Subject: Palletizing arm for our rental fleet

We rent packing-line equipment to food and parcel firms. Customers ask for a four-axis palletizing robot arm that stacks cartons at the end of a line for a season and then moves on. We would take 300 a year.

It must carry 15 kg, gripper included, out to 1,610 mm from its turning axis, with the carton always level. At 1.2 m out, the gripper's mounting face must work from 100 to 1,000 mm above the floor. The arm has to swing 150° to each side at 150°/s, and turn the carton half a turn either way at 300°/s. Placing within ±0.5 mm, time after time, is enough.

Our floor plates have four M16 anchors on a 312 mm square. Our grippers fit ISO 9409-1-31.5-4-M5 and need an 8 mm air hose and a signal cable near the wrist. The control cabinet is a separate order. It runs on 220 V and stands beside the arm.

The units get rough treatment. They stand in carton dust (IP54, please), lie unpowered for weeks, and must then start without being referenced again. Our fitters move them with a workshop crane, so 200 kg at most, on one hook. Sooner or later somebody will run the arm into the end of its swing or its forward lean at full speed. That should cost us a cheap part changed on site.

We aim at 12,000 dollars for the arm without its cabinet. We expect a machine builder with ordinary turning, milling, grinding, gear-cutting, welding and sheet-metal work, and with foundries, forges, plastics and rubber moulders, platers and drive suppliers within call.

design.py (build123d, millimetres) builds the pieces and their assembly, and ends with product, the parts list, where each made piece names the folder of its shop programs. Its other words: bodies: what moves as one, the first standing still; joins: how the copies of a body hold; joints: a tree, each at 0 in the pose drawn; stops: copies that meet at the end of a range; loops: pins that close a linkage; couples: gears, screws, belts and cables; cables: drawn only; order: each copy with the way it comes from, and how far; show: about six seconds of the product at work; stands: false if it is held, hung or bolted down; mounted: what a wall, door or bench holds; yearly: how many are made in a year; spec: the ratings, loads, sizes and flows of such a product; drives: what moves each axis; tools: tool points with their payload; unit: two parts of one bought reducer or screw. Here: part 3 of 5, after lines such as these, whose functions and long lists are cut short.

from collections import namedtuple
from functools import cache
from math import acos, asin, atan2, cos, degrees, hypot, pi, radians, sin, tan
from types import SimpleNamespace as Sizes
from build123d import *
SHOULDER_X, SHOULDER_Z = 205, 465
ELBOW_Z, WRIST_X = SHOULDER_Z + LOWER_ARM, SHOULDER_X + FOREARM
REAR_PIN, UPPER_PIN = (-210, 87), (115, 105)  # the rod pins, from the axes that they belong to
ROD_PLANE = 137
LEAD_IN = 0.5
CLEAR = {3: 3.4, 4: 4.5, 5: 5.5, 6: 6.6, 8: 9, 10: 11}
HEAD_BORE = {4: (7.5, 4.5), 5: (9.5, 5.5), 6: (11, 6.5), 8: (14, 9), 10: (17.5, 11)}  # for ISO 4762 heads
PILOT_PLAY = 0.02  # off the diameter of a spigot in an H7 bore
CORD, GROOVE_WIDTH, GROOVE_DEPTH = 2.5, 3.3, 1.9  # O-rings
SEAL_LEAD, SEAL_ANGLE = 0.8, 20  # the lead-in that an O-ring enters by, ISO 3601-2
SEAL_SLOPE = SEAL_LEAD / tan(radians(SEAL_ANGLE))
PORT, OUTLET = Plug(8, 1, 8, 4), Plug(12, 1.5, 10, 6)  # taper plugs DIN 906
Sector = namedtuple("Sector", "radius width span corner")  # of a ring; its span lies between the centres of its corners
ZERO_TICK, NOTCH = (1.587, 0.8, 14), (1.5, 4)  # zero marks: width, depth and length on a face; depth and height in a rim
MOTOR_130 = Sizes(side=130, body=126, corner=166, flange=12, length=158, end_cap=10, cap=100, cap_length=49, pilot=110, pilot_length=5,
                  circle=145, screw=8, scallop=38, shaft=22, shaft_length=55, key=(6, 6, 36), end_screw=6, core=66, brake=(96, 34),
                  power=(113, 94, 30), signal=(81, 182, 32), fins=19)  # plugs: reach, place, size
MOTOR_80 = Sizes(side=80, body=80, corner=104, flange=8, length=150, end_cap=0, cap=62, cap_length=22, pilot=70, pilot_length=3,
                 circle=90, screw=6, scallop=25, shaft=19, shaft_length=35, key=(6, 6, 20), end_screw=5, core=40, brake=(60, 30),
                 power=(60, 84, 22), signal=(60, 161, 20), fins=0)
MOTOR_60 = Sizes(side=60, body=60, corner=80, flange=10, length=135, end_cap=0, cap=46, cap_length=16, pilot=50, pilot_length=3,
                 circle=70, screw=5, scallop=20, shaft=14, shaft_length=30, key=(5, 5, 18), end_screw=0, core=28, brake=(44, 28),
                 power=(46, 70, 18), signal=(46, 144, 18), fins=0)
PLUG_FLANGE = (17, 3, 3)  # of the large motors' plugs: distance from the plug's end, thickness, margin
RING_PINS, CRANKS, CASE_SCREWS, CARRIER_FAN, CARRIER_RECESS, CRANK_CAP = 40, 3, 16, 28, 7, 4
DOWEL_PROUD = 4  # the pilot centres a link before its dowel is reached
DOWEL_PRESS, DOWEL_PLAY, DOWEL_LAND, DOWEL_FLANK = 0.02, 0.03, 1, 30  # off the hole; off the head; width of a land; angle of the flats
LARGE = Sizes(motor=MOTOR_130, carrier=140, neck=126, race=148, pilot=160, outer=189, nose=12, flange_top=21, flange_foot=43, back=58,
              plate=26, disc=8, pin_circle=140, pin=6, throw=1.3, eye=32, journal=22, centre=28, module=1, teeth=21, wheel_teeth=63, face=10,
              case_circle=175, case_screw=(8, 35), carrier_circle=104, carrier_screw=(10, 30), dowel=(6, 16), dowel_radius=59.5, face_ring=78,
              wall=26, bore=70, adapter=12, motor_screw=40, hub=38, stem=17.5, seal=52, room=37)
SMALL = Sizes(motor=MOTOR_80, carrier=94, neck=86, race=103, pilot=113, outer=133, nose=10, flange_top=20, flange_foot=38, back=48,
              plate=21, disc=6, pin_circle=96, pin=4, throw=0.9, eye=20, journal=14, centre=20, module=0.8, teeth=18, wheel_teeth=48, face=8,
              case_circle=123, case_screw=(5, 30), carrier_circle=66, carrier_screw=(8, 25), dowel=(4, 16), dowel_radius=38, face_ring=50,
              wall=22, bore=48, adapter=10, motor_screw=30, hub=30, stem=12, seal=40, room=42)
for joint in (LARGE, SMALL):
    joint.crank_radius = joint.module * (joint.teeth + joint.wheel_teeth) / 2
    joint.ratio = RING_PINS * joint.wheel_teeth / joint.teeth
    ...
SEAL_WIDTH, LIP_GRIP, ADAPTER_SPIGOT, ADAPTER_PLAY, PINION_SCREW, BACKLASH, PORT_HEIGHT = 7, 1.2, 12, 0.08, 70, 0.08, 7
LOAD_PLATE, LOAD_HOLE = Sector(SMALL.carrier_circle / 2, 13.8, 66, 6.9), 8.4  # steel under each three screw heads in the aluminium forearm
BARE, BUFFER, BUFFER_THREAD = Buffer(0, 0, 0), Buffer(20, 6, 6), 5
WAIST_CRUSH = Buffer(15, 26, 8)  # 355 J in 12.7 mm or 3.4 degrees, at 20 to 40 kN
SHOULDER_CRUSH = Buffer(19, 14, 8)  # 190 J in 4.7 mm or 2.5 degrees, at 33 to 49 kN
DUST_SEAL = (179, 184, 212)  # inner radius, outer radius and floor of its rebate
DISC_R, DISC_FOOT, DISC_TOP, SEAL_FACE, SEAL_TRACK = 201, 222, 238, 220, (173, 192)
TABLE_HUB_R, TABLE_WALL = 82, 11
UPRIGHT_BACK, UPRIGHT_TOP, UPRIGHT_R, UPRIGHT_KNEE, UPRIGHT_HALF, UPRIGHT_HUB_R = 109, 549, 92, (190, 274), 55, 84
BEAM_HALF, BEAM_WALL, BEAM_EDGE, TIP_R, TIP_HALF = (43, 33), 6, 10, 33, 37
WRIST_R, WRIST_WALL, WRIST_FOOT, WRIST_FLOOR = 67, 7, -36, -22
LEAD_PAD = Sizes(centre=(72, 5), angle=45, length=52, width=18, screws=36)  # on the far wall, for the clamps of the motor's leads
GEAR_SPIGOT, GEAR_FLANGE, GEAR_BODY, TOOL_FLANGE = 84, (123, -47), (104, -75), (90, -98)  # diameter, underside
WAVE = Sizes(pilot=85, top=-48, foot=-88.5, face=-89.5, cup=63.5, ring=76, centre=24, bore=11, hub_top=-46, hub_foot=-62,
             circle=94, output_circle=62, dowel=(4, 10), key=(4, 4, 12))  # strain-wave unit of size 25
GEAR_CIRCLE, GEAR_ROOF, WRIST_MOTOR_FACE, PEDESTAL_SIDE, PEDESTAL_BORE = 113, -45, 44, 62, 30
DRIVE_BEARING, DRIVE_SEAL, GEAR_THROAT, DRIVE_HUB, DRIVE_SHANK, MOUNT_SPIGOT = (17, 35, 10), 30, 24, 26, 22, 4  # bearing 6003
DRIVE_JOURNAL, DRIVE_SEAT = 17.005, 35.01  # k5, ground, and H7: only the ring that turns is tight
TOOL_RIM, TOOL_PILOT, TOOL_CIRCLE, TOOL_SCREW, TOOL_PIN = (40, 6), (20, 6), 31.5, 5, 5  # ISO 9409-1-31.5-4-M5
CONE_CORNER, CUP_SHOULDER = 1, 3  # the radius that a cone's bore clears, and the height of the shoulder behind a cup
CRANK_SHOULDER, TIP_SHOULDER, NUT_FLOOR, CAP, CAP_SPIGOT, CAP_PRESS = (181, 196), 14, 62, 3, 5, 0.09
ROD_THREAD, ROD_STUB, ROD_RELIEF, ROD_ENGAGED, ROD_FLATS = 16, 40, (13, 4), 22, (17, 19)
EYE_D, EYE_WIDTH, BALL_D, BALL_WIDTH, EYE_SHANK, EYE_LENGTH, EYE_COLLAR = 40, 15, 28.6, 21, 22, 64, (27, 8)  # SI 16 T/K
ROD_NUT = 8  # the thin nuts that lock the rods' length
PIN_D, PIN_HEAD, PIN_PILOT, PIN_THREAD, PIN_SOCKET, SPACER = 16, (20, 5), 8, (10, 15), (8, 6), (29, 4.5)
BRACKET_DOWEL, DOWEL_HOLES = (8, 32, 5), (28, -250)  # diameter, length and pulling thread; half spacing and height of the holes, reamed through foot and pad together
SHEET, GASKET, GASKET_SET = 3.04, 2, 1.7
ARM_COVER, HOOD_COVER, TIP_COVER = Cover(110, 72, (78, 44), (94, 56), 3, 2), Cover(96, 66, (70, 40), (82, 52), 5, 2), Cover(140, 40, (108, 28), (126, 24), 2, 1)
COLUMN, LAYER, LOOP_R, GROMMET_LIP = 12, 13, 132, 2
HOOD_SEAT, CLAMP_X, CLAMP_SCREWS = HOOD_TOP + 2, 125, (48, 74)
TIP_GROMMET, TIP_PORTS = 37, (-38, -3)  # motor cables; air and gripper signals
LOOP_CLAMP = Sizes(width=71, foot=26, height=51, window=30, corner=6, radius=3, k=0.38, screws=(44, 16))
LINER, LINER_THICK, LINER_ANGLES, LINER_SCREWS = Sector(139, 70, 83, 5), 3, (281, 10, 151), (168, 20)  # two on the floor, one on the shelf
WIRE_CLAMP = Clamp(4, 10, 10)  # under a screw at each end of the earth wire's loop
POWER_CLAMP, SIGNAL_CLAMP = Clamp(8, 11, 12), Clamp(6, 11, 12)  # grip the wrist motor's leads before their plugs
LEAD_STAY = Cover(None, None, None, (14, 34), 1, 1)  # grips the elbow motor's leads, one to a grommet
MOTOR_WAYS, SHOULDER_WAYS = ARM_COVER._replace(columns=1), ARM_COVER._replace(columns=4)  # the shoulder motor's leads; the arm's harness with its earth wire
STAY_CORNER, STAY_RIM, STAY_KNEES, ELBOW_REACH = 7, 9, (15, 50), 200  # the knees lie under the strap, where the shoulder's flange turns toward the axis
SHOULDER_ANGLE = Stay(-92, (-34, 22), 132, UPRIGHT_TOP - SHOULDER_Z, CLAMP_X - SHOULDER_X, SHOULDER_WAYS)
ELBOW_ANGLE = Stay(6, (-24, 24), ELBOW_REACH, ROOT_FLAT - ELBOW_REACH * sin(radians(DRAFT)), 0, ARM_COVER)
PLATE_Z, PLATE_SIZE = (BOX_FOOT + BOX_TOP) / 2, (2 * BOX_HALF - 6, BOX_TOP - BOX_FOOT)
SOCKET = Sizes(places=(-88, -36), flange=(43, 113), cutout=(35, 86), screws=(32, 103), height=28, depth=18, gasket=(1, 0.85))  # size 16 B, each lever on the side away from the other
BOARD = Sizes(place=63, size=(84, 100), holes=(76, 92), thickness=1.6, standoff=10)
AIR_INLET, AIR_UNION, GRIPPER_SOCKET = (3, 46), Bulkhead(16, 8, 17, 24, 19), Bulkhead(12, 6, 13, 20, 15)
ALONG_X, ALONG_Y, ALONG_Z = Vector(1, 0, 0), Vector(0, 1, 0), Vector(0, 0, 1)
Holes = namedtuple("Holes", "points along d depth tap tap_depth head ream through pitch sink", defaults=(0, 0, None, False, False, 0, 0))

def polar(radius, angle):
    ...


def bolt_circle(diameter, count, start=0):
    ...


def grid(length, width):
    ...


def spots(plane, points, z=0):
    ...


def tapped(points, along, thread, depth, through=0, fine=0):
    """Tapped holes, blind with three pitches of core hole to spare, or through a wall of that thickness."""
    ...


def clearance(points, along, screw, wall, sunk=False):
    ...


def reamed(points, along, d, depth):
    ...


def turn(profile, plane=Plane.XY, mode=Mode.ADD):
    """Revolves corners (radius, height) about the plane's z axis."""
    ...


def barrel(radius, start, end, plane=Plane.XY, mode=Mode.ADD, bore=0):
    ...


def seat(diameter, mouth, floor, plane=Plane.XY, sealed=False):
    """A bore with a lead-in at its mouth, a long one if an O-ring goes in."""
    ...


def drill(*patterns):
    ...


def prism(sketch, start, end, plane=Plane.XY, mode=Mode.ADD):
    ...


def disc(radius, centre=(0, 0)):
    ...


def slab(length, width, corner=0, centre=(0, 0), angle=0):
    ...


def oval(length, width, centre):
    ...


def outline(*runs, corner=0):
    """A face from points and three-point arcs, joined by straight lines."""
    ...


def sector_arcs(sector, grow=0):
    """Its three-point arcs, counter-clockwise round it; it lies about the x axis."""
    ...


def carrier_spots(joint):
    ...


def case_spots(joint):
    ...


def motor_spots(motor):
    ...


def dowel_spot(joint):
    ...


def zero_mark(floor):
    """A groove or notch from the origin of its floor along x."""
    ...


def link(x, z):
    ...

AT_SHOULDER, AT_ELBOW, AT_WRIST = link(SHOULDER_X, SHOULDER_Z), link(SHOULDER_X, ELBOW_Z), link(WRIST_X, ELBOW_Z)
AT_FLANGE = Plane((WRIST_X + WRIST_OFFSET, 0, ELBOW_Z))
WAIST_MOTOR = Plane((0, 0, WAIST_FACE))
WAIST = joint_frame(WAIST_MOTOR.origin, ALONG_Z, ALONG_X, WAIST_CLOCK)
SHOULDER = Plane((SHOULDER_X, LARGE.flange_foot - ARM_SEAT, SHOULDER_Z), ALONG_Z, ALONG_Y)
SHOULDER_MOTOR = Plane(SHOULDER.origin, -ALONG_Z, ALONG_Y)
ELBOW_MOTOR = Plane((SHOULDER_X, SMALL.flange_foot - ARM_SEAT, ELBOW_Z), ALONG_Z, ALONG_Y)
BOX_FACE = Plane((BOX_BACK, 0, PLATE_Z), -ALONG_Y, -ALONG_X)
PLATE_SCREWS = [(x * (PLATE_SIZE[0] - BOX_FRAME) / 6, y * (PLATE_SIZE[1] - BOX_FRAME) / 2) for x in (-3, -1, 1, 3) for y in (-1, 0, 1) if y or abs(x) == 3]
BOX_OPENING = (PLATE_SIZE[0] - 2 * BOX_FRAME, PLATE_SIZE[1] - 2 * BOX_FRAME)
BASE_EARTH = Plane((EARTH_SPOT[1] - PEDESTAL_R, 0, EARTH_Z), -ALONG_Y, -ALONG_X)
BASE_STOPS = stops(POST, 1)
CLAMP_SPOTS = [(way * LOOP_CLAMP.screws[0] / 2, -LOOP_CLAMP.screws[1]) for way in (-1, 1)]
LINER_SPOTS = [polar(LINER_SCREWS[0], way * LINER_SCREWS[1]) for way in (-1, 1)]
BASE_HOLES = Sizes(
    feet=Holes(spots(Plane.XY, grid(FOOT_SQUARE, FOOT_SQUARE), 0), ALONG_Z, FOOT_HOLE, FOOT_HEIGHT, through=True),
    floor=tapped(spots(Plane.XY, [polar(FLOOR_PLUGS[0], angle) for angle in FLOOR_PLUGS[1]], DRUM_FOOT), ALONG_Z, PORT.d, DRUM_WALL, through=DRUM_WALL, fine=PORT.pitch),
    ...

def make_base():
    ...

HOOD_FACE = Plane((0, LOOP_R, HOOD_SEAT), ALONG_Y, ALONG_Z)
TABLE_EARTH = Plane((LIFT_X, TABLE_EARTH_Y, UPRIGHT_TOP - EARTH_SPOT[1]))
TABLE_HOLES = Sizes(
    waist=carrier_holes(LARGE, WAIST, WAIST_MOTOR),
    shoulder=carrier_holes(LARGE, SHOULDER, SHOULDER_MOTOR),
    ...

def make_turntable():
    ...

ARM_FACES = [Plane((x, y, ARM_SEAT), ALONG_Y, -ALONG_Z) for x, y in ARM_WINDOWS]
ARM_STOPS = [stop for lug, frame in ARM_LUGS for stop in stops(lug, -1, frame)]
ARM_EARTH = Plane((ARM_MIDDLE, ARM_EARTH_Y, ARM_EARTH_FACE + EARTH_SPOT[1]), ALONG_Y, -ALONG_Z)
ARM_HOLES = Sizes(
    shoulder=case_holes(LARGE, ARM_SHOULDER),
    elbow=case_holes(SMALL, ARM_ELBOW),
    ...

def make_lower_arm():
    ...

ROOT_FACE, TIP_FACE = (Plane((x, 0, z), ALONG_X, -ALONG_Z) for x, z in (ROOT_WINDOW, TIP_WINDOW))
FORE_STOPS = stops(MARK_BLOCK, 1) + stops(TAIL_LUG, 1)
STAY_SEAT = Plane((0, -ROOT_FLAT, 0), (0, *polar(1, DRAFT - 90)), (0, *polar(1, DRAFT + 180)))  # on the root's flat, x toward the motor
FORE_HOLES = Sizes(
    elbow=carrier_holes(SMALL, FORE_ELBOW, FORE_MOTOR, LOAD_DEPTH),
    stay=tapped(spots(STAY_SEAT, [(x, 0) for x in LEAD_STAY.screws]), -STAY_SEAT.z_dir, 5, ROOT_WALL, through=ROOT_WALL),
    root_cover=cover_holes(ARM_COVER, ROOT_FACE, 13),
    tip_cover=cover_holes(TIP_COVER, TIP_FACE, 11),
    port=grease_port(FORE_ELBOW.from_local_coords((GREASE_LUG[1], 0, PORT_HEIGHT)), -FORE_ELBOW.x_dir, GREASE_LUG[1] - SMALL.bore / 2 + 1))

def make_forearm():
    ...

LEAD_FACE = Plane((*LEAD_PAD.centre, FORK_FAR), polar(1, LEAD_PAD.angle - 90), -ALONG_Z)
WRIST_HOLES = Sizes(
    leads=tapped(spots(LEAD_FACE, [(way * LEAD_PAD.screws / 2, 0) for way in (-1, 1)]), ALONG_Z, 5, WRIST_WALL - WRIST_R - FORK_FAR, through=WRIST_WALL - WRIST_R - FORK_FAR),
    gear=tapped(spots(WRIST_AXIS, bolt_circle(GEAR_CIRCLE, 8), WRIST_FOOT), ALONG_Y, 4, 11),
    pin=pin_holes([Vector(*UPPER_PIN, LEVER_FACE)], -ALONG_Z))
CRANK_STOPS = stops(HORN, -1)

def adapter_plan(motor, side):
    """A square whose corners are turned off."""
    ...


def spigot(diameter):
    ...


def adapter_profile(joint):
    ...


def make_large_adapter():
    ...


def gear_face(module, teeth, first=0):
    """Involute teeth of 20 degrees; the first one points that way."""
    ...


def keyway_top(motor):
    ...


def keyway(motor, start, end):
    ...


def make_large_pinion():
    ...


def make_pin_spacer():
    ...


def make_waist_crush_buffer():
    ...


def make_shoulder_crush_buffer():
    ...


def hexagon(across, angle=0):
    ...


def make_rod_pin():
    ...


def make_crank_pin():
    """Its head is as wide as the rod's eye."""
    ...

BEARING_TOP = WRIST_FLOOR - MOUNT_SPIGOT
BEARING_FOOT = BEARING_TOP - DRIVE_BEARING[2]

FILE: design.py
GEAR_PROFILE = Sizes(
    top=[(spigot(GEAR_SPIGOT) - LEAD_IN, WRIST_FLOOR), (spigot(GEAR_SPIGOT), WRIST_FLOOR - 1), (spigot(GEAR_SPIGOT), WRIST_FOOT), (GEAR_FLANGE[0] / 2 - 1, WRIST_FOOT), (GEAR_FLANGE[0] / 2, WRIST_FOOT - 1)],
    under=[(GEAR_FLANGE[0] / 2, GEAR_FLANGE[1] + 0.5), (GEAR_FLANGE[0] / 2 - 0.5, GEAR_FLANGE[1]), (GEAR_BODY[0] / 2, GEAR_FLANGE[1]), (GEAR_BODY[0] / 2, GEAR_BODY[1] + 0.3), (GEAR_BODY[0] / 2 - 0.3, GEAR_BODY[1])],
    room=[(WAVE.pilot / 2 + SEAL_LEAD, GEAR_BODY[1]), (WAVE.pilot / 2, GEAR_BODY[1] + SEAL_SLOPE), (WAVE.pilot / 2, GEAR_ROOF), (GEAR_THROAT / 2, GEAR_ROOF)],
    seats=[(GEAR_THROAT / 2, BEARING_FOOT - SEAL_WIDTH), (DRIVE_SEAL / 2, BEARING_FOOT - SEAL_WIDTH), (DRIVE_SEAL / 2, BEARING_FOOT - 0.3), (DRIVE_SEAL / 2 + 0.3, BEARING_FOOT),
           (DRIVE_SEAT / 2, BEARING_FOOT), (DRIVE_SEAT / 2, BEARING_TOP - LEAD_IN), (DRIVE_SEAT / 2 + LEAD_IN, BEARING_TOP), (MOTOR_60.pilot / 2, BEARING_TOP),
           (MOTOR_60.pilot / 2, WRIST_FLOOR - LEAD_IN), (MOTOR_60.pilot / 2 + LEAD_IN, WRIST_FLOOR)])
GEAR_MARK = Plane((0, GEAR_BODY[0] / 2 - NOTCH[0], GEAR_BODY[1] + NOTCH[1]), ALONG_Y, -ALONG_Z)
WAVE_SCREWS = bolt_circle(WAVE.circle, 8, 22.5)
GEAR_HOLES = Sizes(
    flange=clearance(spots(Plane.XY, bolt_circle(GEAR_CIRCLE, 8), GEAR_FLANGE[1]), ALONG_Z, 4, WRIST_FOOT - GEAR_FLANGE[1], sunk=True),
    unit=clearance(spots(Plane.XY, WAVE_SCREWS, WRIST_FOOT), -ALONG_Z, 4, WRIST_FOOT - GEAR_BODY[1], sunk=True),
    motor=tapped(spots(Plane.XY, motor_spots(MOTOR_60), WRIST_FLOOR), -ALONG_Z, MOTOR_60.screw, 16))


def make_wrist_gear_housing():
    with BuildPart() as housing:
        turn(GEAR_PROFILE.top + GEAR_PROFILE.under + GEAR_PROFILE.room + GEAR_PROFILE.seats)
        zero_mark(GEAR_MARK)
        drill(*vars(GEAR_HOLES).values())
    return housing.part


MOUNT_PILOT = (MOTOR_60.pilot - ADAPTER_PLAY) / 2
MOUNT_PROFILE = Sizes(
    inside=[(MOTOR_60.pilot / 2 + LEAD_IN, WRIST_MOTOR_FACE), (MOTOR_60.pilot / 2, WRIST_MOTOR_FACE - LEAD_IN), (MOTOR_60.pilot / 2, WRIST_MOTOR_FACE - MOUNT_SPIGOT),
            (PEDESTAL_BORE / 2, WRIST_MOTOR_FACE - MOUNT_SPIGOT), (PEDESTAL_BORE / 2, BEARING_TOP)],
    under=[(MOUNT_PILOT - LEAD_IN, BEARING_TOP), (MOUNT_PILOT, BEARING_TOP + LEAD_IN), (MOUNT_PILOT, WRIST_FLOOR), (MOTOR_60.corner / 2, WRIST_FLOOR)],
    rim=[(MOTOR_60.corner / 2, WRIST_MOTOR_FACE - LEAD_IN), (MOTOR_60.corner / 2 - LEAD_IN, WRIST_MOTOR_FACE)],
    holes=Holes(spots(Plane.XY, motor_spots(MOTOR_60), WRIST_MOTOR_FACE), -ALONG_Z, 5.8, WRIST_MOTOR_FACE - WRIST_FLOOR, through=True))


def make_wrist_motor_mount():
    with BuildPart() as mount:
        turn(MOUNT_PROFILE.inside + MOUNT_PROFILE.under + MOUNT_PROFILE.rim)
        prism(slab(PEDESTAL_SIDE, PEDESTAL_SIDE), BEARING_TOP - 1, WRIST_MOTOR_FACE + 1, mode=Mode.INTERSECT)
        drill(MOUNT_PROFILE.holes)
    return mount.part


DRIVE_TOP, DRIVE_SOCKET, DRIVE_END = WRIST_MOTOR_FACE - MOUNT_SPIGOT - 1, WRIST_MOTOR_FACE - MOTOR_60.shaft_length - 1, WAVE.hub_foot + 0.5
DRIVE_PROFILE = [(DRIVE_HUB / 2 - LEAD_IN, DRIVE_TOP), (DRIVE_HUB / 2, DRIVE_TOP - LEAD_IN), (DRIVE_HUB / 2, DRIVE_SOCKET - 8), (DRIVE_SHANK / 2, DRIVE_SOCKET - 10), (DRIVE_SHANK / 2, BEARING_TOP),
                 (DRIVE_JOURNAL / 2, BEARING_TOP), (DRIVE_JOURNAL / 2, WAVE.hub_top + 1), (DRIVE_JOURNAL / 2 - LEAD_IN, WAVE.hub_top), (spigot(WAVE.bore), WAVE.hub_top),
                 (spigot(WAVE.bore), DRIVE_END + LEAD_IN), (spigot(WAVE.bore) - LEAD_IN, DRIVE_END)]
DRIVE_RELIEF = (keyway_top(MOTOR_60) + 0.2, DRIVE_SOCKET, DRIVE_SOCKET + 6)  # chip room for the broach; the hub is closed over the motor's key
DRIVE_HOLE = tapped([Vector(0, 0, DRIVE_END)], ALONG_Z, 4, 11)
KEY_SEAT = (WAVE.bore / 2 - 2.5, (WAVE.hub_top + DRIVE_END) / 2)  # floor and middle, DIN 6885 for 4 x 4
KEY_FACE = Plane((0, 0, 0), ALONG_Z, ALONG_X)


def make_wrist_drive_shaft():
    with BuildPart() as shaft:
        turn([(0, DRIVE_TOP), *DRIVE_PROFILE, (0, DRIVE_END)])
        seat(MOTOR_60.shaft, DRIVE_TOP, DRIVE_SOCKET)
        barrel(*DRIVE_RELIEF, mode=Mode.SUBTRACT)
        keyway(MOTOR_60, DRIVE_SOCKET + 1, DRIVE_TOP + 1)
        prism(oval(WAVE.key[2], WAVE.key[0], (KEY_SEAT[1], 0)), KEY_SEAT[0], WAVE.bore, KEY_FACE, Mode.SUBTRACT)
        drill(DRIVE_HOLE)
    return shaft.part


RIM_ROOT, TOOL_FACE, TOOL_SPIGOT = TOOL_FLANGE[1], TOOL_FLANGE[1] - TOOL_RIM[1], 9
TOOL_GROOVE = (WAVE.centre / 2 - GROOVE_DEPTH, WAVE.face + 3, WAVE.face + 3 + GROOVE_WIDTH)  # its O-ring keeps the grease from the tool's holes
OUTPUT_SCREWS, OUTPUT_DOWEL = bolt_circle(WAVE.output_circle, 6, 30), (WAVE.output_circle / 2, 0)
TOOL_PROFILE = [(TOOL_RIM[0] / 2 - LEAD_IN, TOOL_FACE), (TOOL_RIM[0] / 2, TOOL_FACE + LEAD_IN), (TOOL_RIM[0] / 2, RIM_ROOT),
                (TOOL_FLANGE[0] / 2 - LEAD_IN, RIM_ROOT), (TOOL_FLANGE[0] / 2, RIM_ROOT + LEAD_IN), (TOOL_FLANGE[0] / 2, WAVE.face), (spigot(WAVE.centre), WAVE.face),
                (spigot(WAVE.centre), WAVE.face + TOOL_SPIGOT - LEAD_IN), (spigot(WAVE.centre) - LEAD_IN, WAVE.face + TOOL_SPIGOT)]
TOOL_MARK = Plane((0, TOOL_FLANGE[0] / 2 - NOTCH[0], RIM_ROOT + NOTCH[1]), ALONG_Y, -ALONG_Z)
TOOL_HOLES = Sizes(
    tool=tapped(spots(Plane.XY, bolt_circle(TOOL_CIRCLE, 4), TOOL_FACE), ALONG_Z, TOOL_SCREW, WAVE.face - TOOL_FACE, through=WAVE.face - TOOL_FACE),
    pins=reamed(spots(Plane.XY, bolt_circle(TOOL_CIRCLE, 2, -45), TOOL_FACE), ALONG_Z, TOOL_PIN, 6),
    output=clearance(spots(Plane.XY, OUTPUT_SCREWS, RIM_ROOT), ALONG_Z, 5, WAVE.face - RIM_ROOT, sunk=True),
    dowel=reamed(spots(Plane.XY, [OUTPUT_DOWEL], WAVE.face), -ALONG_Z, WAVE.dowel[0] - DOWEL_PRESS, WAVE.dowel[1] - DOWEL_PROUD))


def make_tool_flange():
    with BuildPart() as flange:
        turn([(0, TOOL_FACE), *TOOL_PROFILE, (0, WAVE.face + TOOL_SPIGOT)])
        barrel(WAVE.centre, *TOOL_GROOVE[1:], mode=Mode.SUBTRACT, bore=TOOL_GROOVE[0])
        seat(TOOL_PILOT[0], TOOL_FACE, TOOL_FACE + TOOL_PILOT[1])
        zero_mark(TOOL_MARK)
        drill(*vars(TOOL_HOLES).values())
    return flange.part


# Laser-cut plates and gaskets: an outline (length, width, corner, centre), a sector or corners, windows alike, and round holes
Flat = namedtuple("Flat", "outline windows holes")
Corners = namedtuple("Corners", "points radius")  # counter-clockwise


def grommet_size(cover):
    return cover.columns * COLUMN + 4, cover.layers * LAYER + 4


def cover_flat(cover, centre=0, ports=()):
    return Flat((cover.length, cover.width, 7, (0, 0)), [(*grommet_size(cover), 6, (centre, 0))], [(CLEAR[4], p) for p in grid(*cover.screws)] + [(port.d + 0.3, (x, 0)) for port, x in ports])


def gasket_flat(cover):
    return Flat((cover.length, cover.width, 7, (0, 0)), [(*cover.window, 8, (0, 0))], [(CLEAR[4], p) for p in grid(*cover.screws)])


def unfolded(height):
    """Where a height of an angle's upright lies in its flat, from the bend's outer corner."""
    return height - 2 * (LOOP_CLAMP.radius + SHEET) + pi / 2 * (LOOP_CLAMP.radius + LOOP_CLAMP.k * SHEET)


def stay_flat(stay, windows, screws):
    """The strap with its windows and screws, and the flange that reaches the axis."""
    (near, far), (length, width) = stay.edges, grommet_size(stay.ways)
    along = lambda drop: stay.reach + unfolded(SHEET + drop)
    top, end = (along(stay.drop + way * (length / 2 + STAY_RIM)) for way in (-1, 1))
    left, right = (stay.side + way * (width / 2 + STAY_RIM) for way in (-1, 1))
    flange = [(along(STAY_KNEES[0]), near), (top, left), (end, left), (end, right), (along(STAY_KNEES[1]), far)] if stay.side else [(end, near), (end, far)]
    return Flat(Corners([(stay.start, near), *flange, (stay.start, far)], STAY_CORNER), [*windows, (length, width, 6, (along(stay.drop), stay.side))], [(CLEAR[5], p) for p in screws])


LEAD_PLACES = [ELBOW_MOTOR.origin.Y + SMALL.motor_face + place for _, place, _ in (MOTOR_80.power, MOTOR_80.signal)]
SOCKET_SCREWS = [(x + u, v) for x in SOCKET.places for u, v in grid(*SOCKET.screws)]
BOARD_SCREWS = [(BOARD.place + u, v) for u, v in grid(*BOARD.holes)]
Post = namedtuple("Post", "hole length screw depth")
EARTH_STUD, EARTH_POST, STANDOFF, POST_PRESS = (3, -50), Post(7, 14, 5, 9), Post(5, BOARD.standoff, 3, 6), 0.08

FLATS = {
    "arm_cover": cover_flat(ARM_COVER), "hood_cover": cover_flat(HOOD_COVER), "tip_cover": cover_flat(TIP_COVER, TIP_GROMMET, zip((AIR_UNION, GRIPPER_SOCKET), TIP_PORTS)),
    "arm_gasket": gasket_flat(ARM_COVER), "hood_gasket": gasket_flat(HOOD_COVER), "tip_gasket": gasket_flat(TIP_COVER),
    "cable_stay": stay_flat(SHOULDER_ANGLE, [(*grommet_size(MOTOR_WAYS), 6, (2 * COLUMN, 0))], [(y - LOOP_R, CLAMP_X - UPRIGHT_BACK - TABLE_WALL / 2) for y in CLAMP_SCREWS]),
    "connector_plate": Flat((*PLATE_SIZE, 6, (0, 0)), [(*SOCKET.cutout, 2, (x, 0)) for x in SOCKET.places],
                            [(CLEAR[5], p) for p in PLATE_SCREWS] + [(CLEAR[4], p) for p in SOCKET_SCREWS] + [(AIR_UNION.d + 0.3, AIR_INLET)]),
    "elbow_stay": stay_flat(ELBOW_ANGLE, [(*grommet_size(LEAD_STAY), 6, (x, 0)) for x in LEAD_PLACES], [(x, 0) for x in LEAD_STAY.screws]),
    "loop_clamp": Flat((LOOP_CLAMP.width, LOOP_CLAMP.foot + unfolded(LOOP_CLAMP.height), LOOP_CLAMP.corner, (0, (unfolded(LOOP_CLAMP.height) - LOOP_CLAMP.foot) / 2)),
                       [(*grommet_size(HOOD_COVER), 6, (0, unfolded(LOOP_CLAMP.window)))], [(CLEAR[5], p) for p in CLAMP_SPOTS]),
    "slide_liner": Flat(LINER, [], [(CLEAR[4], p) for p in LINER_SPOTS]),
    "load_plate": Flat(LOAD_PLATE, [], [(LOAD_HOLE, polar(LOAD_PLATE.radius, CARRIER_FAN * n)) for n in (-1, 0, 1)]),
    "box_gasket": Flat((*PLATE_SIZE, 6, (0, 0)), [(*BOX_OPENING, 8, (0, 0))], [(CLEAR[5], p) for p in PLATE_SCREWS])}
PLATE_HOLES = Sizes(
    earth=Holes(spots(Plane.XY, [EARTH_STUD], SHEET), -ALONG_Z, EARTH_POST.hole, SHEET, ream=True, through=True),
    standoffs=Holes(spots(Plane.XY, BOARD_SCREWS, SHEET), -ALONG_Z, STANDOFF.hole, SHEET, ream=True, through=True))


def flat(name, thickness, *drilling):
    sizes = FLATS[name]
    with BuildSketch() as blank:
        if isinstance(sizes.outline, Corners):
            add(outline(*sizes.outline.points, corner=sizes.outline.radius))
        else:
            add(outline(*sector_arcs(sizes.outline)) if isinstance(sizes.outline, Sector) else slab(*sizes.outline))
        add([*(slab(*window) for window in sizes.windows), *(disc(d / 2, centre) for d, centre in sizes.holes)], mode=Mode.SUBTRACT)
    with BuildPart() as plate:
        extrude(blank.sketch, thickness)
        drill(*drilling)
    return plate.part


def make_arm_cover():
    return flat("arm_cover", SHEET)


def make_hood_cover():
    return flat("hood_cover", SHEET)


def make_tip_cover():
    return flat("tip_cover", SHEET)


def bend_zone(stay):
    """Where its bend starts and ends in the flat."""
    return stay.reach - LOOP_CLAMP.radius - SHEET, stay.reach + unfolded(LOOP_CLAMP.radius + SHEET)


def bent_stay(name, stay):
    """Its flat, with the flange bent down square."""
    blank, (start, end) = flat(name, SHEET), bend_zone(stay)
    hinge = Axis((start, 0, -LOOP_CLAMP.radius), ALONG_Y)
    with BuildPart() as flange:
        add(blank)
        split(bisect_by=Plane.YZ.offset(end), keep=Keep.TOP)
    with BuildPart() as angle:
        add(blank)
        split(bisect_by=Plane.YZ.offset(start), keep=Keep.BOTTOM)
        revolve(angle.faces().sort_by(Axis.X)[-1], hinge, 90)
        add((Pos(start - end, 0) * flange.part).rotate(hinge, 90))
    return angle.part


def make_cable_stay():
    return bent_stay("cable_stay", SHOULDER_ANGLE)


def make_elbow_stay():
    return bent_stay("elbow_stay", ELBOW_ANGLE)


def make_slide_liner():
    return flat("slide_liner", LINER_THICK)


def make_load_plate():
    return flat("load_plate", SHEET)


def make_loop_clamp():
    """An angle whose upright holds a grommet across the harness."""
    size, bend = LOOP_CLAMP, LOOP_CLAMP.radius + SHEET
    arc = lambda radius: tuple((u - bend, v + bend) for u, v in (polar(radius, angle) for angle in (-90, -45, 0)))
    with BuildPart() as clamp:
        prism(outline((-size.foot, 0), arc(bend), (0, size.height), (-SHEET, size.height), arc(size.radius)[::-1], (-size.foot, SHEET)), -size.width / 2, size.width / 2, Plane.YZ)
        fillet(clamp.edges().filter_by(Axis.Y).group_by(Axis.Z)[-1] + clamp.edges().filter_by(Axis.Z).group_by(Axis.Y)[0], size.corner)
        prism(slab(*grommet_size(HOOD_COVER), 6, (0, size.window)), 0, SHEET, Plane.XZ, Mode.SUBTRACT)
        drill(clearance(spots(Plane.XY, CLAMP_SPOTS), ALONG_Z, 5, SHEET))
    return clamp.part


def make_connector_plate():
    return flat("connector_plate", SHEET, *vars(PLATE_HOLES).values())


def make_arm_gasket():
    return flat("arm_gasket", GASKET)


def make_hood_gasket():
    return flat("hood_gasket", GASKET)


def make_tip_gasket():
    return flat("tip_gasket", GASKET)


def make_box_gasket():
    return flat("box_gasket", GASKET)


# Middles of the board's headers: J1 to J4 for the encoders, J5 for the signal socket
BOARD_PARTS = {"J1": (-18, 24), "J2": (18, 40), "J3": (18, 24), "J4": (-18, 40), "J5": (0, -42)}
CELL_ROWS, HOLDER_PEG = (8, -12), (2.64, 23.24, 6)  # two holders for AA cells; their pegs' hole, x and y


def make_battery_board():
    with BuildPart() as board:
        extrude(slab(*BOARD.size), BOARD.thickness)
        drill(Holes(spots(Plane.XY, grid(*BOARD.holes)), ALONG_Z, 3.2, BOARD.thickness, through=True))
        d, x, y = HOLDER_PEG
        drill(Holes([Vector(way * x, row - way * y) for row in CELL_ROWS for way in (1, -1)], ALONG_Z, d, BOARD.thickness, through=True))
    return board.part


# Bought: servo motors, each a stator in its housing, a rotor, a brake and an encoder
def plug(motor, reach, place, size):
    """A right-angle plug on the motor's -x side; its cable leaves toward +y."""
    with BuildPart() as body:
        prism(slab(size, size, size / 10, (0, place)), -reach, -motor.cap / 2 + 4, Plane.YZ)
        if motor is MOTOR_130:
            start, thickness, margin = PLUG_FLANGE
            prism(slab(size + 2 * margin, size + 2 * margin, margin, (0, place)), start - reach, start + thickness - reach, Plane.YZ)
    return body.part


def make_stator(motor):
    reach, place, size = motor.power
    half, rear = motor.body / 2, motor.length - motor.end_cap
    with BuildSketch() as section:
        add(adapter_plan(motor, motor.body))
        with Locations(*grid(motor.body, motor.body)):
            RectangleRounded(motor.scallop + 2, motor.scallop + 2, motor.scallop / 6, mode=Mode.SUBTRACT)
        if motor.fins:
            with GridLocations(4, motor.body, motor.fins, 2):
                Rectangle(2, 2, mode=Mode.SUBTRACT)
    with BuildPart() as housing:
        prism(adapter_plan(motor, motor.side), 0, motor.flange)
        prism(section.sketch, motor.flange, rear)
        turn([(0, 0), (spigot(motor.pilot), 0), (spigot(motor.pilot), LEAD_IN - motor.pilot_length), (spigot(motor.pilot) - LEAD_IN, -motor.pilot_length), (0, -motor.pilot_length)])
        if motor.end_cap:
            prism(adapter_plan(motor, motor.side - 2), rear, motor.length)
            prism(outline((1 - half, place + 19), (-half - 30, place + 18), (-half - 30, place - 18), (1 - half, place - 33)), -20, 20, Plane.XZ)
            drill(Holes(spots(Plane.XY, motor_spots(motor), rear), ALONG_Z, HEAD_BORE[motor.screw][0], motor.end_cap, through=True))
        add(plug(motor, reach, place, size))
        drill(clearance(spots(Plane.XY, motor_spots(motor)), ALONG_Z, motor.screw, motor.flange))
        brake = motor.length - motor.brake[1]
        turn([(0, -motor.pilot_length), (motor.shaft / 2 + 1.05, -motor.pilot_length), (motor.shaft / 2 + 1.05, 16), (motor.core / 2 + 0.5, 16), (motor.core / 2 + 0.5, brake - 10),
              (motor.shaft / 2 + 1.05, brake - 10), (motor.shaft / 2 + 1.05, brake), (motor.brake[0] / 2, brake), (motor.brake[0] / 2, motor.length), (0, motor.length)], mode=Mode.SUBTRACT)
    return housing.part


def make_rotor(motor):
    r, end, brake = motor.shaft / 2, -motor.shaft_length, motor.length - motor.brake[1]
    width, height, length = motor.key
    with BuildPart() as rotor:
        turn([(0, end), (r - LEAD_IN, end), (r, end + LEAD_IN), (r, -motor.pilot_length), (r + 1, -motor.pilot_length), (r + 1, 16.1), (motor.core / 2, 16.1), (motor.core / 2, brake - 10.1),
              (r + 1, brake - 10.1), (r + 1, motor.length - 1), (4.5, motor.length - 1), (4.5, motor.length + 10), (0, motor.length + 10)])
        prism(oval(length, width - PILOT_PLAY, (end + 5 + length / 2, 0)), r - 2, keyway_top(motor) - 0.3, KEY_FACE)
        if motor.end_screw:
            drill(tapped([Vector(0, 0, end)], ALONG_Z, motor.end_screw, 18))
    return rotor.part


def make_brake(motor):
    with BuildPart() as brake:
        barrel(motor.brake[0] / 2, motor.length - motor.brake[1], motor.length - 2, bore=motor.shaft / 2 + 1.2)
    return brake.part


def make_encoder(motor):
    with BuildPart() as encoder:
        barrel(motor.cap / 2, motor.length, motor.length + motor.cap_length)
        fillet(encoder.edges().group_by(Axis.Z)[-1], 4)
        add(plug(motor, *motor.signal))
        barrel(4.6, motor.length, motor.length + 11, mode=Mode.SUBTRACT)
    return encoder.part


# Bought: cycloidal reducers, each a case, a carrier, two discs, three cranks with spur gears, two main bearings and a seal
def disc_levels(joint):
    return [-joint.plate - (k + 1) * (joint.disc + 0.5) for k in (0, 1)]


def race_levels(joint):
    """Foot and top of the front bearing, and of the rear one."""
    return (-joint.plate, -joint.nose - 5), (2 - joint.back, disc_levels(joint)[1] - 1)


def crank_spots(joint, start=0):
    return bolt_circle(2 * joint.crank_radius, CRANKS, start)


def case_ring(joint):
    """Bore and height of the O-ring in the case's pilot."""
    return joint.pilot - 2 * GROOVE_DEPTH, -joint.flange_foot - 5


def make_case(joint):
    r, (front, rear), (ring, level) = spigot(joint.pilot), race_levels(joint), case_ring(joint)
    with BuildPart() as case:
        turn([(joint.race / 2, -joint.nose), (r, -joint.nose), (r, -joint.flange_top), (joint.outer / 2, -joint.flange_top), (joint.outer / 2, -joint.flange_foot), (r, -joint.flange_foot),
              (r, 1 - joint.back), (r - 1, -joint.back), (joint.race / 2, -joint.back), (joint.race / 2, rear[1]), (joint.pin_circle / 2, rear[1]), (joint.pin_circle / 2, front[0]), (joint.race / 2, front[0])])
        with BuildSketch(Plane.XY.offset(rear[1] + 0.5)):
            with PolarLocations(joint.pin_circle / 2, RING_PINS):
                Circle(joint.pin / 2)
        extrude(amount=front[0] - rear[1] - 0.8)
        barrel(joint.outer, level - GROOVE_WIDTH / 2, level + GROOVE_WIDTH / 2, mode=Mode.SUBTRACT, bore=ring / 2)
        drill(clearance(spots(Plane.XY, case_spots(joint), -joint.flange_top), -ALONG_Z, joint.case_screw[0], joint.flange_foot - joint.flange_top))
    return case.part


def carrier_thread(joint):
    thread, length = joint.carrier_screw
    return tapped(spots(Plane.XY, carrier_spots(joint)), -ALONG_Z, thread, length - joint.wall + HEAD_BORE[thread][1] + 2)


def make_carrier(joint):
    """Its face is closed over the cranks, and its O-ring lies inside the screws."""
    r, rear = spigot(joint.carrier), race_levels(joint)[1]
    with BuildPart() as carrier:
        turn([(joint.hub / 2 + 1, 0), (r - LEAD_IN, 0), (r, -LEAD_IN), (r, 0.5 - joint.nose), (joint.neck / 2, 0.5 - joint.nose), (joint.neck / 2, -joint.plate), (joint.hub / 2 + 1, -joint.plate)])
        turn([(joint.centre / 2, rear[1]), (joint.neck / 2, rear[1]), (joint.neck / 2, rear[0]), (joint.neck / 2 + 3, rear[0]), (joint.neck / 2 + 3, -joint.back), (joint.centre / 2, -joint.back)])
        for centre in crank_spots(joint, 60):
            prism(disc(joint.eye / 2 - joint.throw - 0.3, centre), rear[1] - 1, 1 - joint.plate)
        barrel(joint.face_ring / 2 + CORD / 2 + GROOVE_WIDTH / 2, -GROOVE_DEPTH, 1, mode=Mode.SUBTRACT, bore=joint.face_ring / 2 + CORD / 2 - GROOVE_WIDTH / 2)
        drill(Holes(spots(Plane.XY, crank_spots(joint), -CRANK_CAP), -ALONG_Z, joint.journal + 0.06, joint.back, through=True), carrier_thread(joint),
              reamed(spots(Plane.XY, [dowel_spot(joint)]), -ALONG_Z, joint.dowel[0], joint.dowel[1] - DOWEL_PROUD))
    return carrier.part


def make_cycloid_disc(joint):
    """One lobe fewer than the case has pins; three eyes take the cranks, three the carrier's posts."""
    radius, e, n, points = joint.pin_circle / 2, joint.throw, RING_PINS, []
    for k in range(10 * (n - 1)):
        t = 2 * pi * k / (10 * (n - 1))
        t -= 0.55 * sin((n - 1) * t) / (n - 1)
        inward = Vector(e * n * cos(n * t) - radius * cos(t), e * n * sin(n * t) - radius * sin(t)).normalized()
        points.append(Vector(radius * cos(t) - e * cos(n * t), radius * sin(t) - e * sin(n * t)) + inward * (joint.pin / 2 + 0.2))
    with BuildPart() as wheel:
        with BuildSketch():
            with BuildLine():
                Spline(*points, periodic=True)
            make_face()
            Circle(joint.centre / 2, mode=Mode.SUBTRACT)
            with PolarLocations(joint.crank_radius, 2 * CRANKS):
                Circle(joint.eye / 2, mode=Mode.SUBTRACT)
        extrude(amount=joint.disc, dir=ALONG_Z)
    return wheel.part


def make_crank(joint):
    levels, r = disc_levels(joint), joint.journal / 2
    with BuildPart() as crank:
        turn([(0, -CRANK_CAP - 0.5), (r, -CRANK_CAP - 0.5), (r, -joint.gears), (r - 3, -joint.gears), (r - 3, -joint.gears - joint.face), (r - 1, -joint.gears - joint.face),
              (r - 1, -joint.gears - joint.face - 1), (r - 3, -joint.gears - joint.face - 1), (r - 3, -joint.gears - joint.face - 3), (0, -joint.gears - joint.face - 3)])
        for way, level in zip((1, -1), levels):
            prism(disc(joint.eye / 2 - 0.04, (way * joint.throw, 0)), level + 0.3 + way * 0.5, level + joint.disc - 0.3 + way * 0.5)
    return crank.part


def make_spur_gear(joint):
    with BuildPart() as gear:
        prism(gear_face(joint.module, joint.wheel_teeth, 180 + 180 / joint.wheel_teeth), -joint.gears - joint.face, -joint.gears)
        barrel(joint.journal / 2 - 3, -joint.gears - joint.face, -joint.gears, mode=Mode.SUBTRACT)
        barrel(joint.module * (joint.wheel_teeth / 2 - 7), -joint.gears - joint.face, 1.5 - joint.gears - joint.face, mode=Mode.SUBTRACT, bore=joint.journal / 2 + 2)
    return gear.part


def make_main_bearing(joint, which):
    with BuildPart() as bearing:
        barrel(joint.race / 2, *race_levels(joint)[which], bore=joint.neck / 2 + 0.03)
    return bearing.part


@cache
def make_seal(bore, outer, width=SEAL_WIDTH):
    """A shaft seal: casing, face and lip."""
    r, rim = bore / 2, outer / 2
    with BuildPart() as seal:
        turn([(rim, 0), (rim, width), (r + 1, width), (r, 2), (r + 0.6, 0.8), (r + 2, 0.8), (r + 2.5, width - 1.5), (rim - 1.5, width - 1.5), (rim - 1.5, 0)])
    return seal.part


# Bought: the strain-wave unit, as circular spline with crossed-roller ring, flexspline with output hub, and wave generator
WAVE_RING = (WAVE.pilot - 2 * GROOVE_DEPTH, GEAR_BODY[1] + 5)
WAVE_THREAD = tapped(spots(Plane.XY, WAVE_SCREWS, GEAR_BODY[1]), -ALONG_Z, 4, GEAR_BODY[1] - WAVE.foot, through=GEAR_BODY[1] - WAVE.foot)
OUTPUT_THREAD = tapped(spots(Plane.XY, OUTPUT_SCREWS, WAVE.face), ALONG_Z, 5, 11)
ROLLERS = (GEAR_BODY[1] + WAVE.foot) / 2


def make_circular_spline():
    r, ring, rim = spigot(WAVE.pilot), WAVE.ring / 2 + 0.04, GEAR_BODY[0] / 2
    with BuildPart() as case:
        turn([(WAVE.cup / 2 + 0.1, WAVE.top), (r - 1, WAVE.top), (r, WAVE.top - 1), (r, GEAR_BODY[1]), (rim, GEAR_BODY[1]), (rim, WAVE.foot + 1), (rim - 1, WAVE.foot), (ring, WAVE.foot),
              (ring, ROLLERS - 3), (ring + 3, ROLLERS), (ring, ROLLERS + 3), (ring, WAVE.hub_foot), (WAVE.cup / 2 + 0.1, WAVE.hub_foot)])
        barrel(rim, WAVE_RING[1] - GROOVE_WIDTH / 2, WAVE_RING[1] + GROOVE_WIDTH / 2, mode=Mode.SUBTRACT, bore=WAVE_RING[0] / 2)
        drill(WAVE_THREAD)
    return case.part


def make_flexspline():
    cup, ring, floor = WAVE.cup / 2, WAVE.ring / 2, GEAR_BODY[1] + 2
    with BuildPart() as output:
        turn([(cup - 1, WAVE.top), (cup, WAVE.top), (cup, floor - 1), (ring, floor - 1), (ring, ROLLERS + 3), (ring + 3, ROLLERS), (ring, ROLLERS - 3), (ring, WAVE.face),
              (WAVE.centre / 2 + SEAL_LEAD, WAVE.face), (WAVE.centre / 2, WAVE.face + SEAL_SLOPE), (WAVE.centre / 2, floor), (cup - 1, floor)])
        drill(OUTPUT_THREAD, reamed(spots(Plane.XY, [OUTPUT_DOWEL], WAVE.face), ALONG_Z, WAVE.dowel[0], DOWEL_PROUD + 2))
    return output.part


def make_wave_generator():
    r, rim = WAVE.bore / 2, WAVE.cup / 2 - 1.05
    with BuildPart() as generator:
        turn([(r + 0.3, WAVE.hub_top), (11, WAVE.hub_top), (11, WAVE.top - 4), (rim - 8, WAVE.top - 4), (rim - 8, WAVE.top - 1), (rim, WAVE.top - 1), (rim, WAVE.top - 11), (11, WAVE.top - 11),
              (11, WAVE.hub_foot), (r, WAVE.hub_foot), (r, WAVE.hub_top - 0.3)])
        prism(slab(r + 1.8, WAVE.key[0], centre=((r + 1.8) / 2, 0)), WAVE.hub_foot, WAVE.hub_top, mode=Mode.SUBTRACT)
    return generator.part


def make_key():
    with BuildPart() as key:
        prism(oval(WAVE.key[2], WAVE.key[0], (KEY_SEAT[1], 0)), KEY_SEAT[0], KEY_SEAT[0] + WAVE.key[1], KEY_FACE)
    return key.part


# Bought: bearings, rod ends and small parts
def make_cup(pivot):
    rim = pivot.outer / 2
    with BuildPart() as cup:
        turn([(rim - 4, 0), (rim - 0.3, 0), (rim, 0.3), (rim, pivot.cup), (rim - 1.1, pivot.cup)])
    return cup.part


def make_cone(pivot):
    """With its rollers; its small face is flush with the cup's back."""
    r, rim, rib = pivot.journal / 2, pivot.outer / 2, pivot.rib / 2
    with BuildPart() as cone:
        turn([(r, 0), (r + 3.5, 0), (r + 3.5, 1), (rim - 3.8, 1), (rim - 1.14, pivot.cup), (rib, pivot.cup + 1), (rib, pivot.width), (r + CONE_CORNER, pivot.width), (r, pivot.width - CONE_CORNER)])
    return cone.part


@cache
def make_ring(bore, outer, width):
    with BuildPart() as ring:
        barrel(outer / 2, 0, width, bore=bore / 2)
    return ring.part


def make_lock_nut(pivot):
    """Its collar holds a nylon ring, and a socket with four dogs turns it from the front."""
    r, radius, height = pivot.journal / 2, pivot.nut[0] / 2, pivot.nut[1]
    with BuildPart() as nut:
        turn([(r, 0), (radius - 3, 0), (radius, 1.5), (radius, height - 3), (radius - 2.5, height - 3), (radius - 2.5, height - 1), (radius - 3.5, height), (r, height)])
        with PolarLocations(radius, 4):
            Box(4, 5, 3 * height, mode=Mode.SUBTRACT)
    return nut.part


def make_buffer():
    """Polyurethane, bonded to a threaded stud."""
    (d, height, length), stud = BUFFER, BUFFER_THREAD
    with BuildPart() as buffer:
        turn([(0, -length), (stud / 2 - 0.5, -length), (stud / 2, 0.5 - length), (stud / 2, 0), (d / 2, 0), (d / 2, height - 1), (d / 2 - 1, height), (0, height)])
    return buffer.part


@cache
def make_rod_end():
    """Its shank along z, its eye about x."""
    with BuildPart() as eye:
        prism(outline(((-15, 13), (0, -EYE_D / 2), (15, 13)), (EYE_SHANK / 2 - 3, 25), (3 - EYE_SHANK / 2, 25)), -EYE_WIDTH / 2, EYE_WIDTH / 2, Plane.YZ)
        turn([(0, 17), (6, 17), (EYE_SHANK / 2, 23), (EYE_SHANK / 2, EYE_LENGTH), (0, EYE_LENGTH)])
        with BuildSketch(mode=Mode.PRIVATE) as collar:
            Circle(EYE_COLLAR[0] / 2)
            Rectangle(EYE_SHANK + 0.2, EYE_COLLAR[0] + 1, mode=Mode.INTERSECT)
        prism(collar.sketch, EYE_LENGTH - EYE_COLLAR[1], EYE_LENGTH)
        Sphere(BALL_D / 2 + 0.03, rotation=(0, 90, 0), mode=Mode.SUBTRACT)
        barrel(ROD_THREAD / 2, EYE_LENGTH - 28, EYE_LENGTH, mode=Mode.SUBTRACT)
    return eye.part


@cache
def make_rod_ball():
    with BuildPart() as ball:
        Sphere(BALL_D / 2)
        barrel(BALL_D, -BALL_WIDTH / 2, BALL_WIDTH / 2, mode=Mode.INTERSECT, bore=PIN_D / 2)
    return ball.part


@cache
def make_thin_nut():
    with BuildPart() as nut:
        prism(hexagon(24, 30), 0, ROD_NUT)
        turn([(ROD_THREAD / 2, 0), (12, 0), (14, 1.5), (14, ROD_NUT - 1.5), (12, ROD_NUT), (ROD_THREAD / 2, ROD_NUT)], mode=Mode.INTERSECT)
    return nut.part


CAP_HEADS, BUTTON_HEADS = {3: (5.5, 2.5), 4: (7, 3), 5: (8.5, 4), 6: (10, 5), 8: (13, 6), 10: (16, 8)}, {4: (7.6, 2.5), 5: (9.5, 3)}  # head and key


@cache
def make_screw(thread, length, button=False):
    (head, key), r = (BUTTON_HEADS if button else CAP_HEADS)[thread], thread / 2
    height = 0.55 * thread if button else thread
    crown = [(head / 2, 0.15 * height), (0.45 * head, 0.4 * height), (0.2 * head, height)] if button else [(head / 2, 0.9 * height), (head / 2 - 0.09 * height, height)]
    with BuildPart() as screw:
        turn([(0, -length), (r - 0.5, -length), (r, 0.5 - length), (r, 0), (head / 2, 0), *crown, (0, height)])
        prism(hexagon(key), 0.45 * height, height + 1, mode=Mode.SUBTRACT)
    return screw.part


def make_bracket_dowel():
    """Its outer end lies at z = 0, with a thread to pull it by."""
    d, length, pull = BRACKET_DOWEL
    with BuildPart() as pin:
        turn([(0, -length), (d / 2 - LEAD_IN, -length), (d / 2, LEAD_IN - length), (d / 2, -LEAD_IN), (d / 2 - LEAD_IN, 0), (0, 0)])
        drill(tapped([Vector(0, 0, 0)], -ALONG_Z, pull, 10))
    return pin.part


def make_taper_plug(size):
    with BuildPart() as screw:
        turn([(0, -size.length), (size.d / 2 - 0.6, -size.length), (size.d / 2, 0.6 - size.length), (size.d / 2, 0), (0, 0)])
        prism(hexagon(size.key), 1 - size.key, 1, mode=Mode.SUBTRACT)
    return screw.part


@cache
def make_dowel(d, length):
    """A diamond pin: the shank lies under z = 0, and the head's lands lie on y."""
    r, head, foot, c = d / 2, (d - DOWEL_PLAY) / 2, DOWEL_PROUD - length, LEAD_IN
    waist = DOWEL_LAND / 2 + (head ** 2 - DOWEL_LAND ** 2 / 4) ** 0.5 * tan(radians(DOWEL_FLANK))
    tip = waist / tan(radians(DOWEL_FLANK))
    with BuildPart() as pin:
        turn([(0, 0), (head, 0), (head, DOWEL_PROUD - c), (head - c, DOWEL_PROUD), (0, DOWEL_PROUD)])
        prism(outline((waist, 0), (0, tip), (-waist, 0), (0, -tip)), 0, DOWEL_PROUD, mode=Mode.INTERSECT)
        turn([(0, foot), (r - c, foot), (r, foot + c), (r, 0), (0, 0)])
    return pin.part


@cache
def make_o_ring(bore):
    with BuildPart() as ring:
        Torus((bore + CORD) / 2, CORD / 2)
    return ring.part


def make_dust_seal():
    """Drawn a little into its rebate and into the turntable's track."""
    inner, outer, floor = DUST_SEAL
    with BuildPart() as seal:
        turn([(inner, floor), (outer + 0.3, floor), (outer + 0.3, floor + 4), (inner + 2, floor + 4), (outer + 1, SEAL_FACE + 0.5), (outer - 0.5, SEAL_FACE + 0.5), (inner, floor + 4)])
    return seal.part


def cable_holes(cover):
    return [((column - (cover.columns - 1) / 2) * COLUMN, (layer - (cover.layers - 1) / 2) * LAYER) for column in range(cover.columns) for layer in range(cover.layers)]


def make_grommet(cover, diameters):
    """A split rubber insert that snaps into the plate and grips each cable; no diameter leaves that place shut."""
    length, width = grommet_size(cover)
    with BuildPart() as grommet:
        prism(slab(length, width, 6), 0, SHEET)
        prism(slab(length + 2 * GROMMET_LIP, width + 2 * GROMMET_LIP, 6 + GROMMET_LIP), SHEET, SHEET + 3)
        prism(slab(length + 1.5, width + 1.5, 6.75), -2, 0)
        for centre, d in zip(cable_holes(cover), diameters):
            if d:
                prism(disc(d / 2, centre), -3, SHEET + 4, mode=Mode.SUBTRACT)
    return grommet.part


def clamp_eye(size):
    return size.reach, size.bore / 2 + size.strip


@cache
def make_cable_clamp(size):
    """Its eye lies along y."""
    eye, half = clamp_eye(size), size.width / 2
    with BuildPart() as clamp:
        prism(slab(size.reach + half, size.width, centre=((size.reach - half) / 2, 0)), 0, size.strip)
        prism(disc(eye[1], eye), -half, half, Plane.XZ)
        prism(disc(size.bore / 2, eye), -half, half, Plane.XZ, Mode.SUBTRACT)
        barrel(size.hole / 2, 0, size.strip, mode=Mode.SUBTRACT)
    return clamp.part


def make_socket():
    """A bulkhead housing with its keyed insert and locking lever."""
    (width, length), (inner, span) = SOCKET.flange, SOCKET.cutout
    with BuildPart() as socket:
        prism(slab(width, length, 4), 0, 4)
        prism(slab(width, span + 7, 5), 4, SOCKET.height - 6)
        prism(slab(inner - 1, span - 2, 2), -SOCKET.depth, SOCKET.height)
        prism(slab(inner - 7, span - 16, 2), 8, SOCKET.height + 1, mode=Mode.SUBTRACT)
        prism(slab(4, 10, centre=(inner / 2 - 4, 20)), 7, SOCKET.height)
        prism(slab(5, span - 20, 2, (width / 2 + 1.5, 0)), 9, SOCKET.height - 4)
        drill(clearance(spots(Plane.XY, grid(*SOCKET.screws)), ALONG_Z, 4, 4))
    return socket.part


def make_socket_gasket():
    with BuildPart() as gasket:
        extrude(slab(*SOCKET.flange, 4), SOCKET.gasket[0])
        prism(slab(*SOCKET.cutout, 2), 0, SOCKET.gasket[0], mode=Mode.SUBTRACT)
        drill(clearance(spots(Plane.XY, grid(*SOCKET.screws)), ALONG_Z, 4, SOCKET.gasket[0]))
    return gasket.part


@cache
def make_bulkhead(size):
    """A panel fitting: its hexagon bears on the plate over an O-ring, and its thread reaches through."""
    with BuildPart() as fitting:
        prism(hexagon(size.hexagon, 30), SHEET, SHEET + 4)
        barrel((size.ring + CORD + GROOVE_WIDTH) / 2, SHEET, SHEET + GROOVE_DEPTH, mode=Mode.SUBTRACT, bore=(size.ring + CORD - GROOVE_WIDTH) / 2)
        barrel(size.d / 2, -7, SHEET + 14)
        barrel(size.bore / 2, -7, SHEET + 14, mode=Mode.SUBTRACT)
    return fitting.part


def post_thread(post):
    return tapped([Vector(0, 0, SHEET - post.length)], ALONG_Z, post.screw, post.depth)


@cache
def make_post(post):
    """A press-in standoff, closed at its outer end, so that the plate stays tight."""
    r, foot, seat_r = post.hole / 2, SHEET - post.length, (post.hole + POST_PRESS) / 2
    with BuildPart() as standoff:
        turn([(0, foot), (r - 0.05, foot), (r - 0.05, 0), (seat_r, 0.5), (seat_r, SHEET), (r + 1.5, SHEET), (r + 1.5, SHEET + 1), (0, SHEET + 1)])
        drill(post_thread(post))
    return standoff.part


@cache
def make_insert_nut():
    """ISO 10511, M4."""
    with BuildPart() as nut:
        prism(hexagon(7), 0, 3.2)
        turn([(2, 0), (3.5, 0), (4.05, 0.43), (4.05, 2.77), (3.5, 3.2), (2, 3.2)], mode=Mode.INTERSECT)
        turn([(2, 3.2), (3.3, 3.2), (2.8, 5), (2, 5)])
    return nut.part


def make_panel_nut(size):
    with BuildPart() as nut:
        prism(hexagon(size.nut, 30), 0, 3)
        barrel(size.d / 2, 0, 3, mode=Mode.SUBTRACT)
    return nut.part


def make_ball_ring(outer):
    """Bearing 6003; the inner ring carries the row of balls."""
    bore, outside, width = DRIVE_BEARING
    r, back = (11.43, outside / 2) if outer else (11.4, bore / 2)
    with BuildPart() as ring:
        turn([(back, 0), (back, width), (r, width), (r, width / 2 + 2), (r + 2, width / 2), (r, width / 2 - 2), (r, 0)])
    return ring.part


# Placing
FLIP = Rot(180, 0, 0)
HOOD_PLATE, BOX_PLATE = HOOD_FACE.offset(GASKET_SET), BOX_FACE.offset(GASKET_SET)
LOWER_FACE, UPPER_FACE = (Plane(AT_SHOULDER.location * face.location) for face in ARM_FACES)

ENTRY_FACE, EXIT_FACE = (Plane(AT_ELBOW.location * face.location) for face in (ROOT_FACE, TIP_FACE))
SOCKET_FACE = BOX_PLATE.offset(SHEET + SOCKET.gasket[1])
EARTH_SEATS = [Plane(BOX_PLATE.location * Pos(*EARTH_STUD, SHEET - EARTH_POST.length) * FLIP), BASE_EARTH, TABLE_EARTH, Plane(AT_SHOULDER.location * ARM_EARTH.location)]  # z away from the metal
STAY = Plane((CLAMP_X, LOOP_R, UPRIGHT_TOP), ALONG_Y, ALONG_Z)
WIRE_CLAMPS = [Plane(TABLE_HOLES.clamp.points[1] + ALONG_Z * SHEET, ALONG_X, ALONG_Z),
               Plane(LOWER_FACE.from_local_coords((*grid(*ARM_COVER.screws)[2], GASKET_SET + SHEET)), -ALONG_X, ALONG_Y)]
ELBOW_STAY = Plane(AT_ELBOW.location * STAY_SEAT.location)
SHOULDER_EYE, ELBOW_EYE = (Plane(frame.location * Plane((stay.reach - SHEET, stay.side, -stay.drop), -ALONG_Z, ALONG_X).location)
                           for frame, stay in ((STAY, SHOULDER_ANGLE), (ELBOW_STAY, ELBOW_ANGLE)))  # on the joints' axes, z away from the motor
LEAD_CLAMPS = [Plane(AT_WRIST.location * LEAD_FACE.location * Rot(0, 0, angle) * Pos(-LEAD_PAD.screws / 2, 0)) for angle in (0, 180)]  # their eyes side by side
BUFFERS, WAIST_BUFFERS, SHOULDER_BUFFERS = (
    [Plane(frame.location * stop.face.location) for frame, flanks in ((Plane.XY, BASE_STOPS), (AT_SHOULDER, ARM_STOPS), (AT_ELBOW, FORE_STOPS + CRANK_STOPS)) for stop in flanks if stop.buffer == kind]
    for kind in (BUFFER, WAIST_CRUSH, SHOULDER_CRUSH))
BOARD_PLANE = Plane(BOX_PLATE.location * Pos(BOARD.place, 0, SHEET - BOARD.standoff) * FLIP)
PINS = [link(SHOULDER_X + REAR_PIN[0], SHOULDER_Z + REAR_PIN[1]), link(SHOULDER_X + REAR_PIN[0], ELBOW_Z + REAR_PIN[1]),
        link(SHOULDER_X + UPPER_PIN[0], ELBOW_Z + UPPER_PIN[1]), link(WRIST_X + UPPER_PIN[0], ELBOW_Z + UPPER_PIN[1])]
BALLS = [Plane(pin.offset(ROD_PLANE).origin, ALONG_X, way * ALONG_Y) for pin, way in zip(PINS, (1, 1, 1, -1))]  # z toward the pin's head
EYES = [Plane(ball.origin, ALONG_Y, way) for ball, way in zip(BALLS, (ALONG_Z, -ALONG_Z, ALONG_X, -ALONG_X))]  # z along the rod
LARGE_JOINTS, LARGE_MOTORS = (WAIST, SHOULDER), (WAIST_MOTOR, SHOULDER_MOTOR)


def at(frame, z=0, x=0, y=0):
    return frame.location * Pos(x, y, z)


def into(holes, grip, frame=Plane.XY):
    """Screws for tapped holes, through a part of that thickness."""
    return [frame.location * Plane(point - holes.along * grip, z_dir=-holes.along).location for point in holes.points]


def through(holes, frame=Plane.XY):
    return into(holes, -holes.head[1] if holes.head else 0, frame)


def cranks(joint, frame):
    return [at(frame, 0, *centre) for centre in crank_spots(joint)]


def spur_gears(joint, frame):
    return [place * Rot(0, 0, 360 * k / CRANKS) for k, place in enumerate(cranks(joint, frame))]


def discs(joint, frame):
    return [at(frame, level, way * joint.throw) * Rot(0, 0, 90 - 90 * way) for way, level in zip((1, -1), disc_levels(joint))]


def dowel(joint, frame):
    place = frame.from_local_coords(dowel_spot(joint))
    return Plane(place, place - frame.origin, -frame.z_dir).location


def adapter_ring(joint):
    radius, low, high = adapter_profile(joint).groove
    return 2 * radius, (low + high) / 2


if __name__ == "__main__":
    cap_screw, grease_plug, waist_buffer, shoulder_buffer = make_screw, make_taper_plug(PORT), make_waist_crush_buffer(), make_shoulder_crush_buffer()
    large_case, large_carrier, large_disc, large_crank, large_gear = (make(LARGE) for make in (make_case, make_carrier, make_cycloid_disc, make_crank, make_spur_gear))
    small_disc, small_crank, small_gear = (make(SMALL) for make in (make_cycloid_disc, make_crank, make_spur_gear))
    stator, rotor, brake, encoder = (make(MOTOR_130) for make in (make_stator, make_rotor, make_brake, make_encoder))
    large_adapter, large_pinion, rod_pin, pin_spacer = make_large_adapter(), make_large_pinion(), make_rod_pin(), make_pin_spacer()
    crank_pin, load_plate, loop_clamp, slide_liner, buffer = make_crank_pin(), make_load_plate(), make_loop_clamp(), make_slide_liner(), make_buffer()
    arm_cover, arm_gasket, socket, cover_screw = make_arm_cover(), make_arm_gasket(), make_socket(), make_screw(4, 12, True)
    large_motors = [at(frame, LARGE.motor_face) for frame in LARGE_MOTORS]
    large_rotors = [at(frame, LARGE.motor_face) for frame in LARGE_JOINTS]
    elbow_motor, flange_motor = at(ELBOW_MOTOR, SMALL.motor_face), at(AT_FLANGE, WRIST_MOTOR_FACE)
    crank_bearings, wrist_bearings = [at(AT_ELBOW, CRANK_SHOULDER[0]) * FLIP, at(AT_ELBOW, CRANK_SHOULDER[1])], [at(AT_WRIST, -TIP_SHOULDER) * FLIP, at(AT_WRIST, TIP_SHOULDER)]
    pivot_seals = [at(AT_WRIST, SEAL_WIDTH - TIP_HALF) * FLIP, at(AT_WRIST, TIP_HALF - SEAL_WIDTH)]
    covers = [LOWER_FACE, UPPER_FACE, ENTRY_FACE]
    cover_grip, panel_holes = SHEET + GASKET_SET, [at(BOX_PLATE, 0, *AIR_INLET), *(at(EXIT_FACE, GASKET_SET, x) for x in TIP_PORTS)]
    cover_screws = [*into(TABLE_HOLES.hood, cover_grip), *into(ARM_HOLES.lower_cover, cover_grip, AT_SHOULDER), *into(ARM_HOLES.upper_cover, cover_grip, AT_SHOULDER),
                    *into(FORE_HOLES.root_cover, cover_grip, AT_ELBOW), *into(FORE_HOLES.tip_cover, cover_grip, AT_ELBOW)]
    stay_screws = into(TABLE_HOLES.clamp, SHEET) + into(FORE_HOLES.stay, SHEET, AT_ELBOW) + into(WRIST_HOLES.leads, POWER_CLAMP.strip, AT_WRIST)
    stay_screws[1], cover_screws[6] = (at(face, WIRE_CLAMP.strip) for face in WIRE_CLAMPS)
    plugs = [*into(BASE_HOLES.drain, -1), *into(TABLE_HOLES.inlet, -1), *into(TABLE_HOLES.port, -1), *into(ARM_HOLES.shoulder_port, -1, AT_SHOULDER),
             *into(ARM_HOLES.elbow_port, -1, AT_SHOULDER), *into(FORE_HOLES.port, -1, AT_ELBOW)]
    case_grip, motor_grip = LARGE.flange_foot - LARGE.flange_top, LARGE.adapter + MOTOR_130.flange
    assembly = Compound(children=[
        Location() * make_base(),  # Base
        Location() * make_turntable(),  # Turntable
        at(AT_SHOULDER) * make_lower_arm(),  # Lower arm
        at(AT_ELBOW) * make_forearm(),  # Forearm
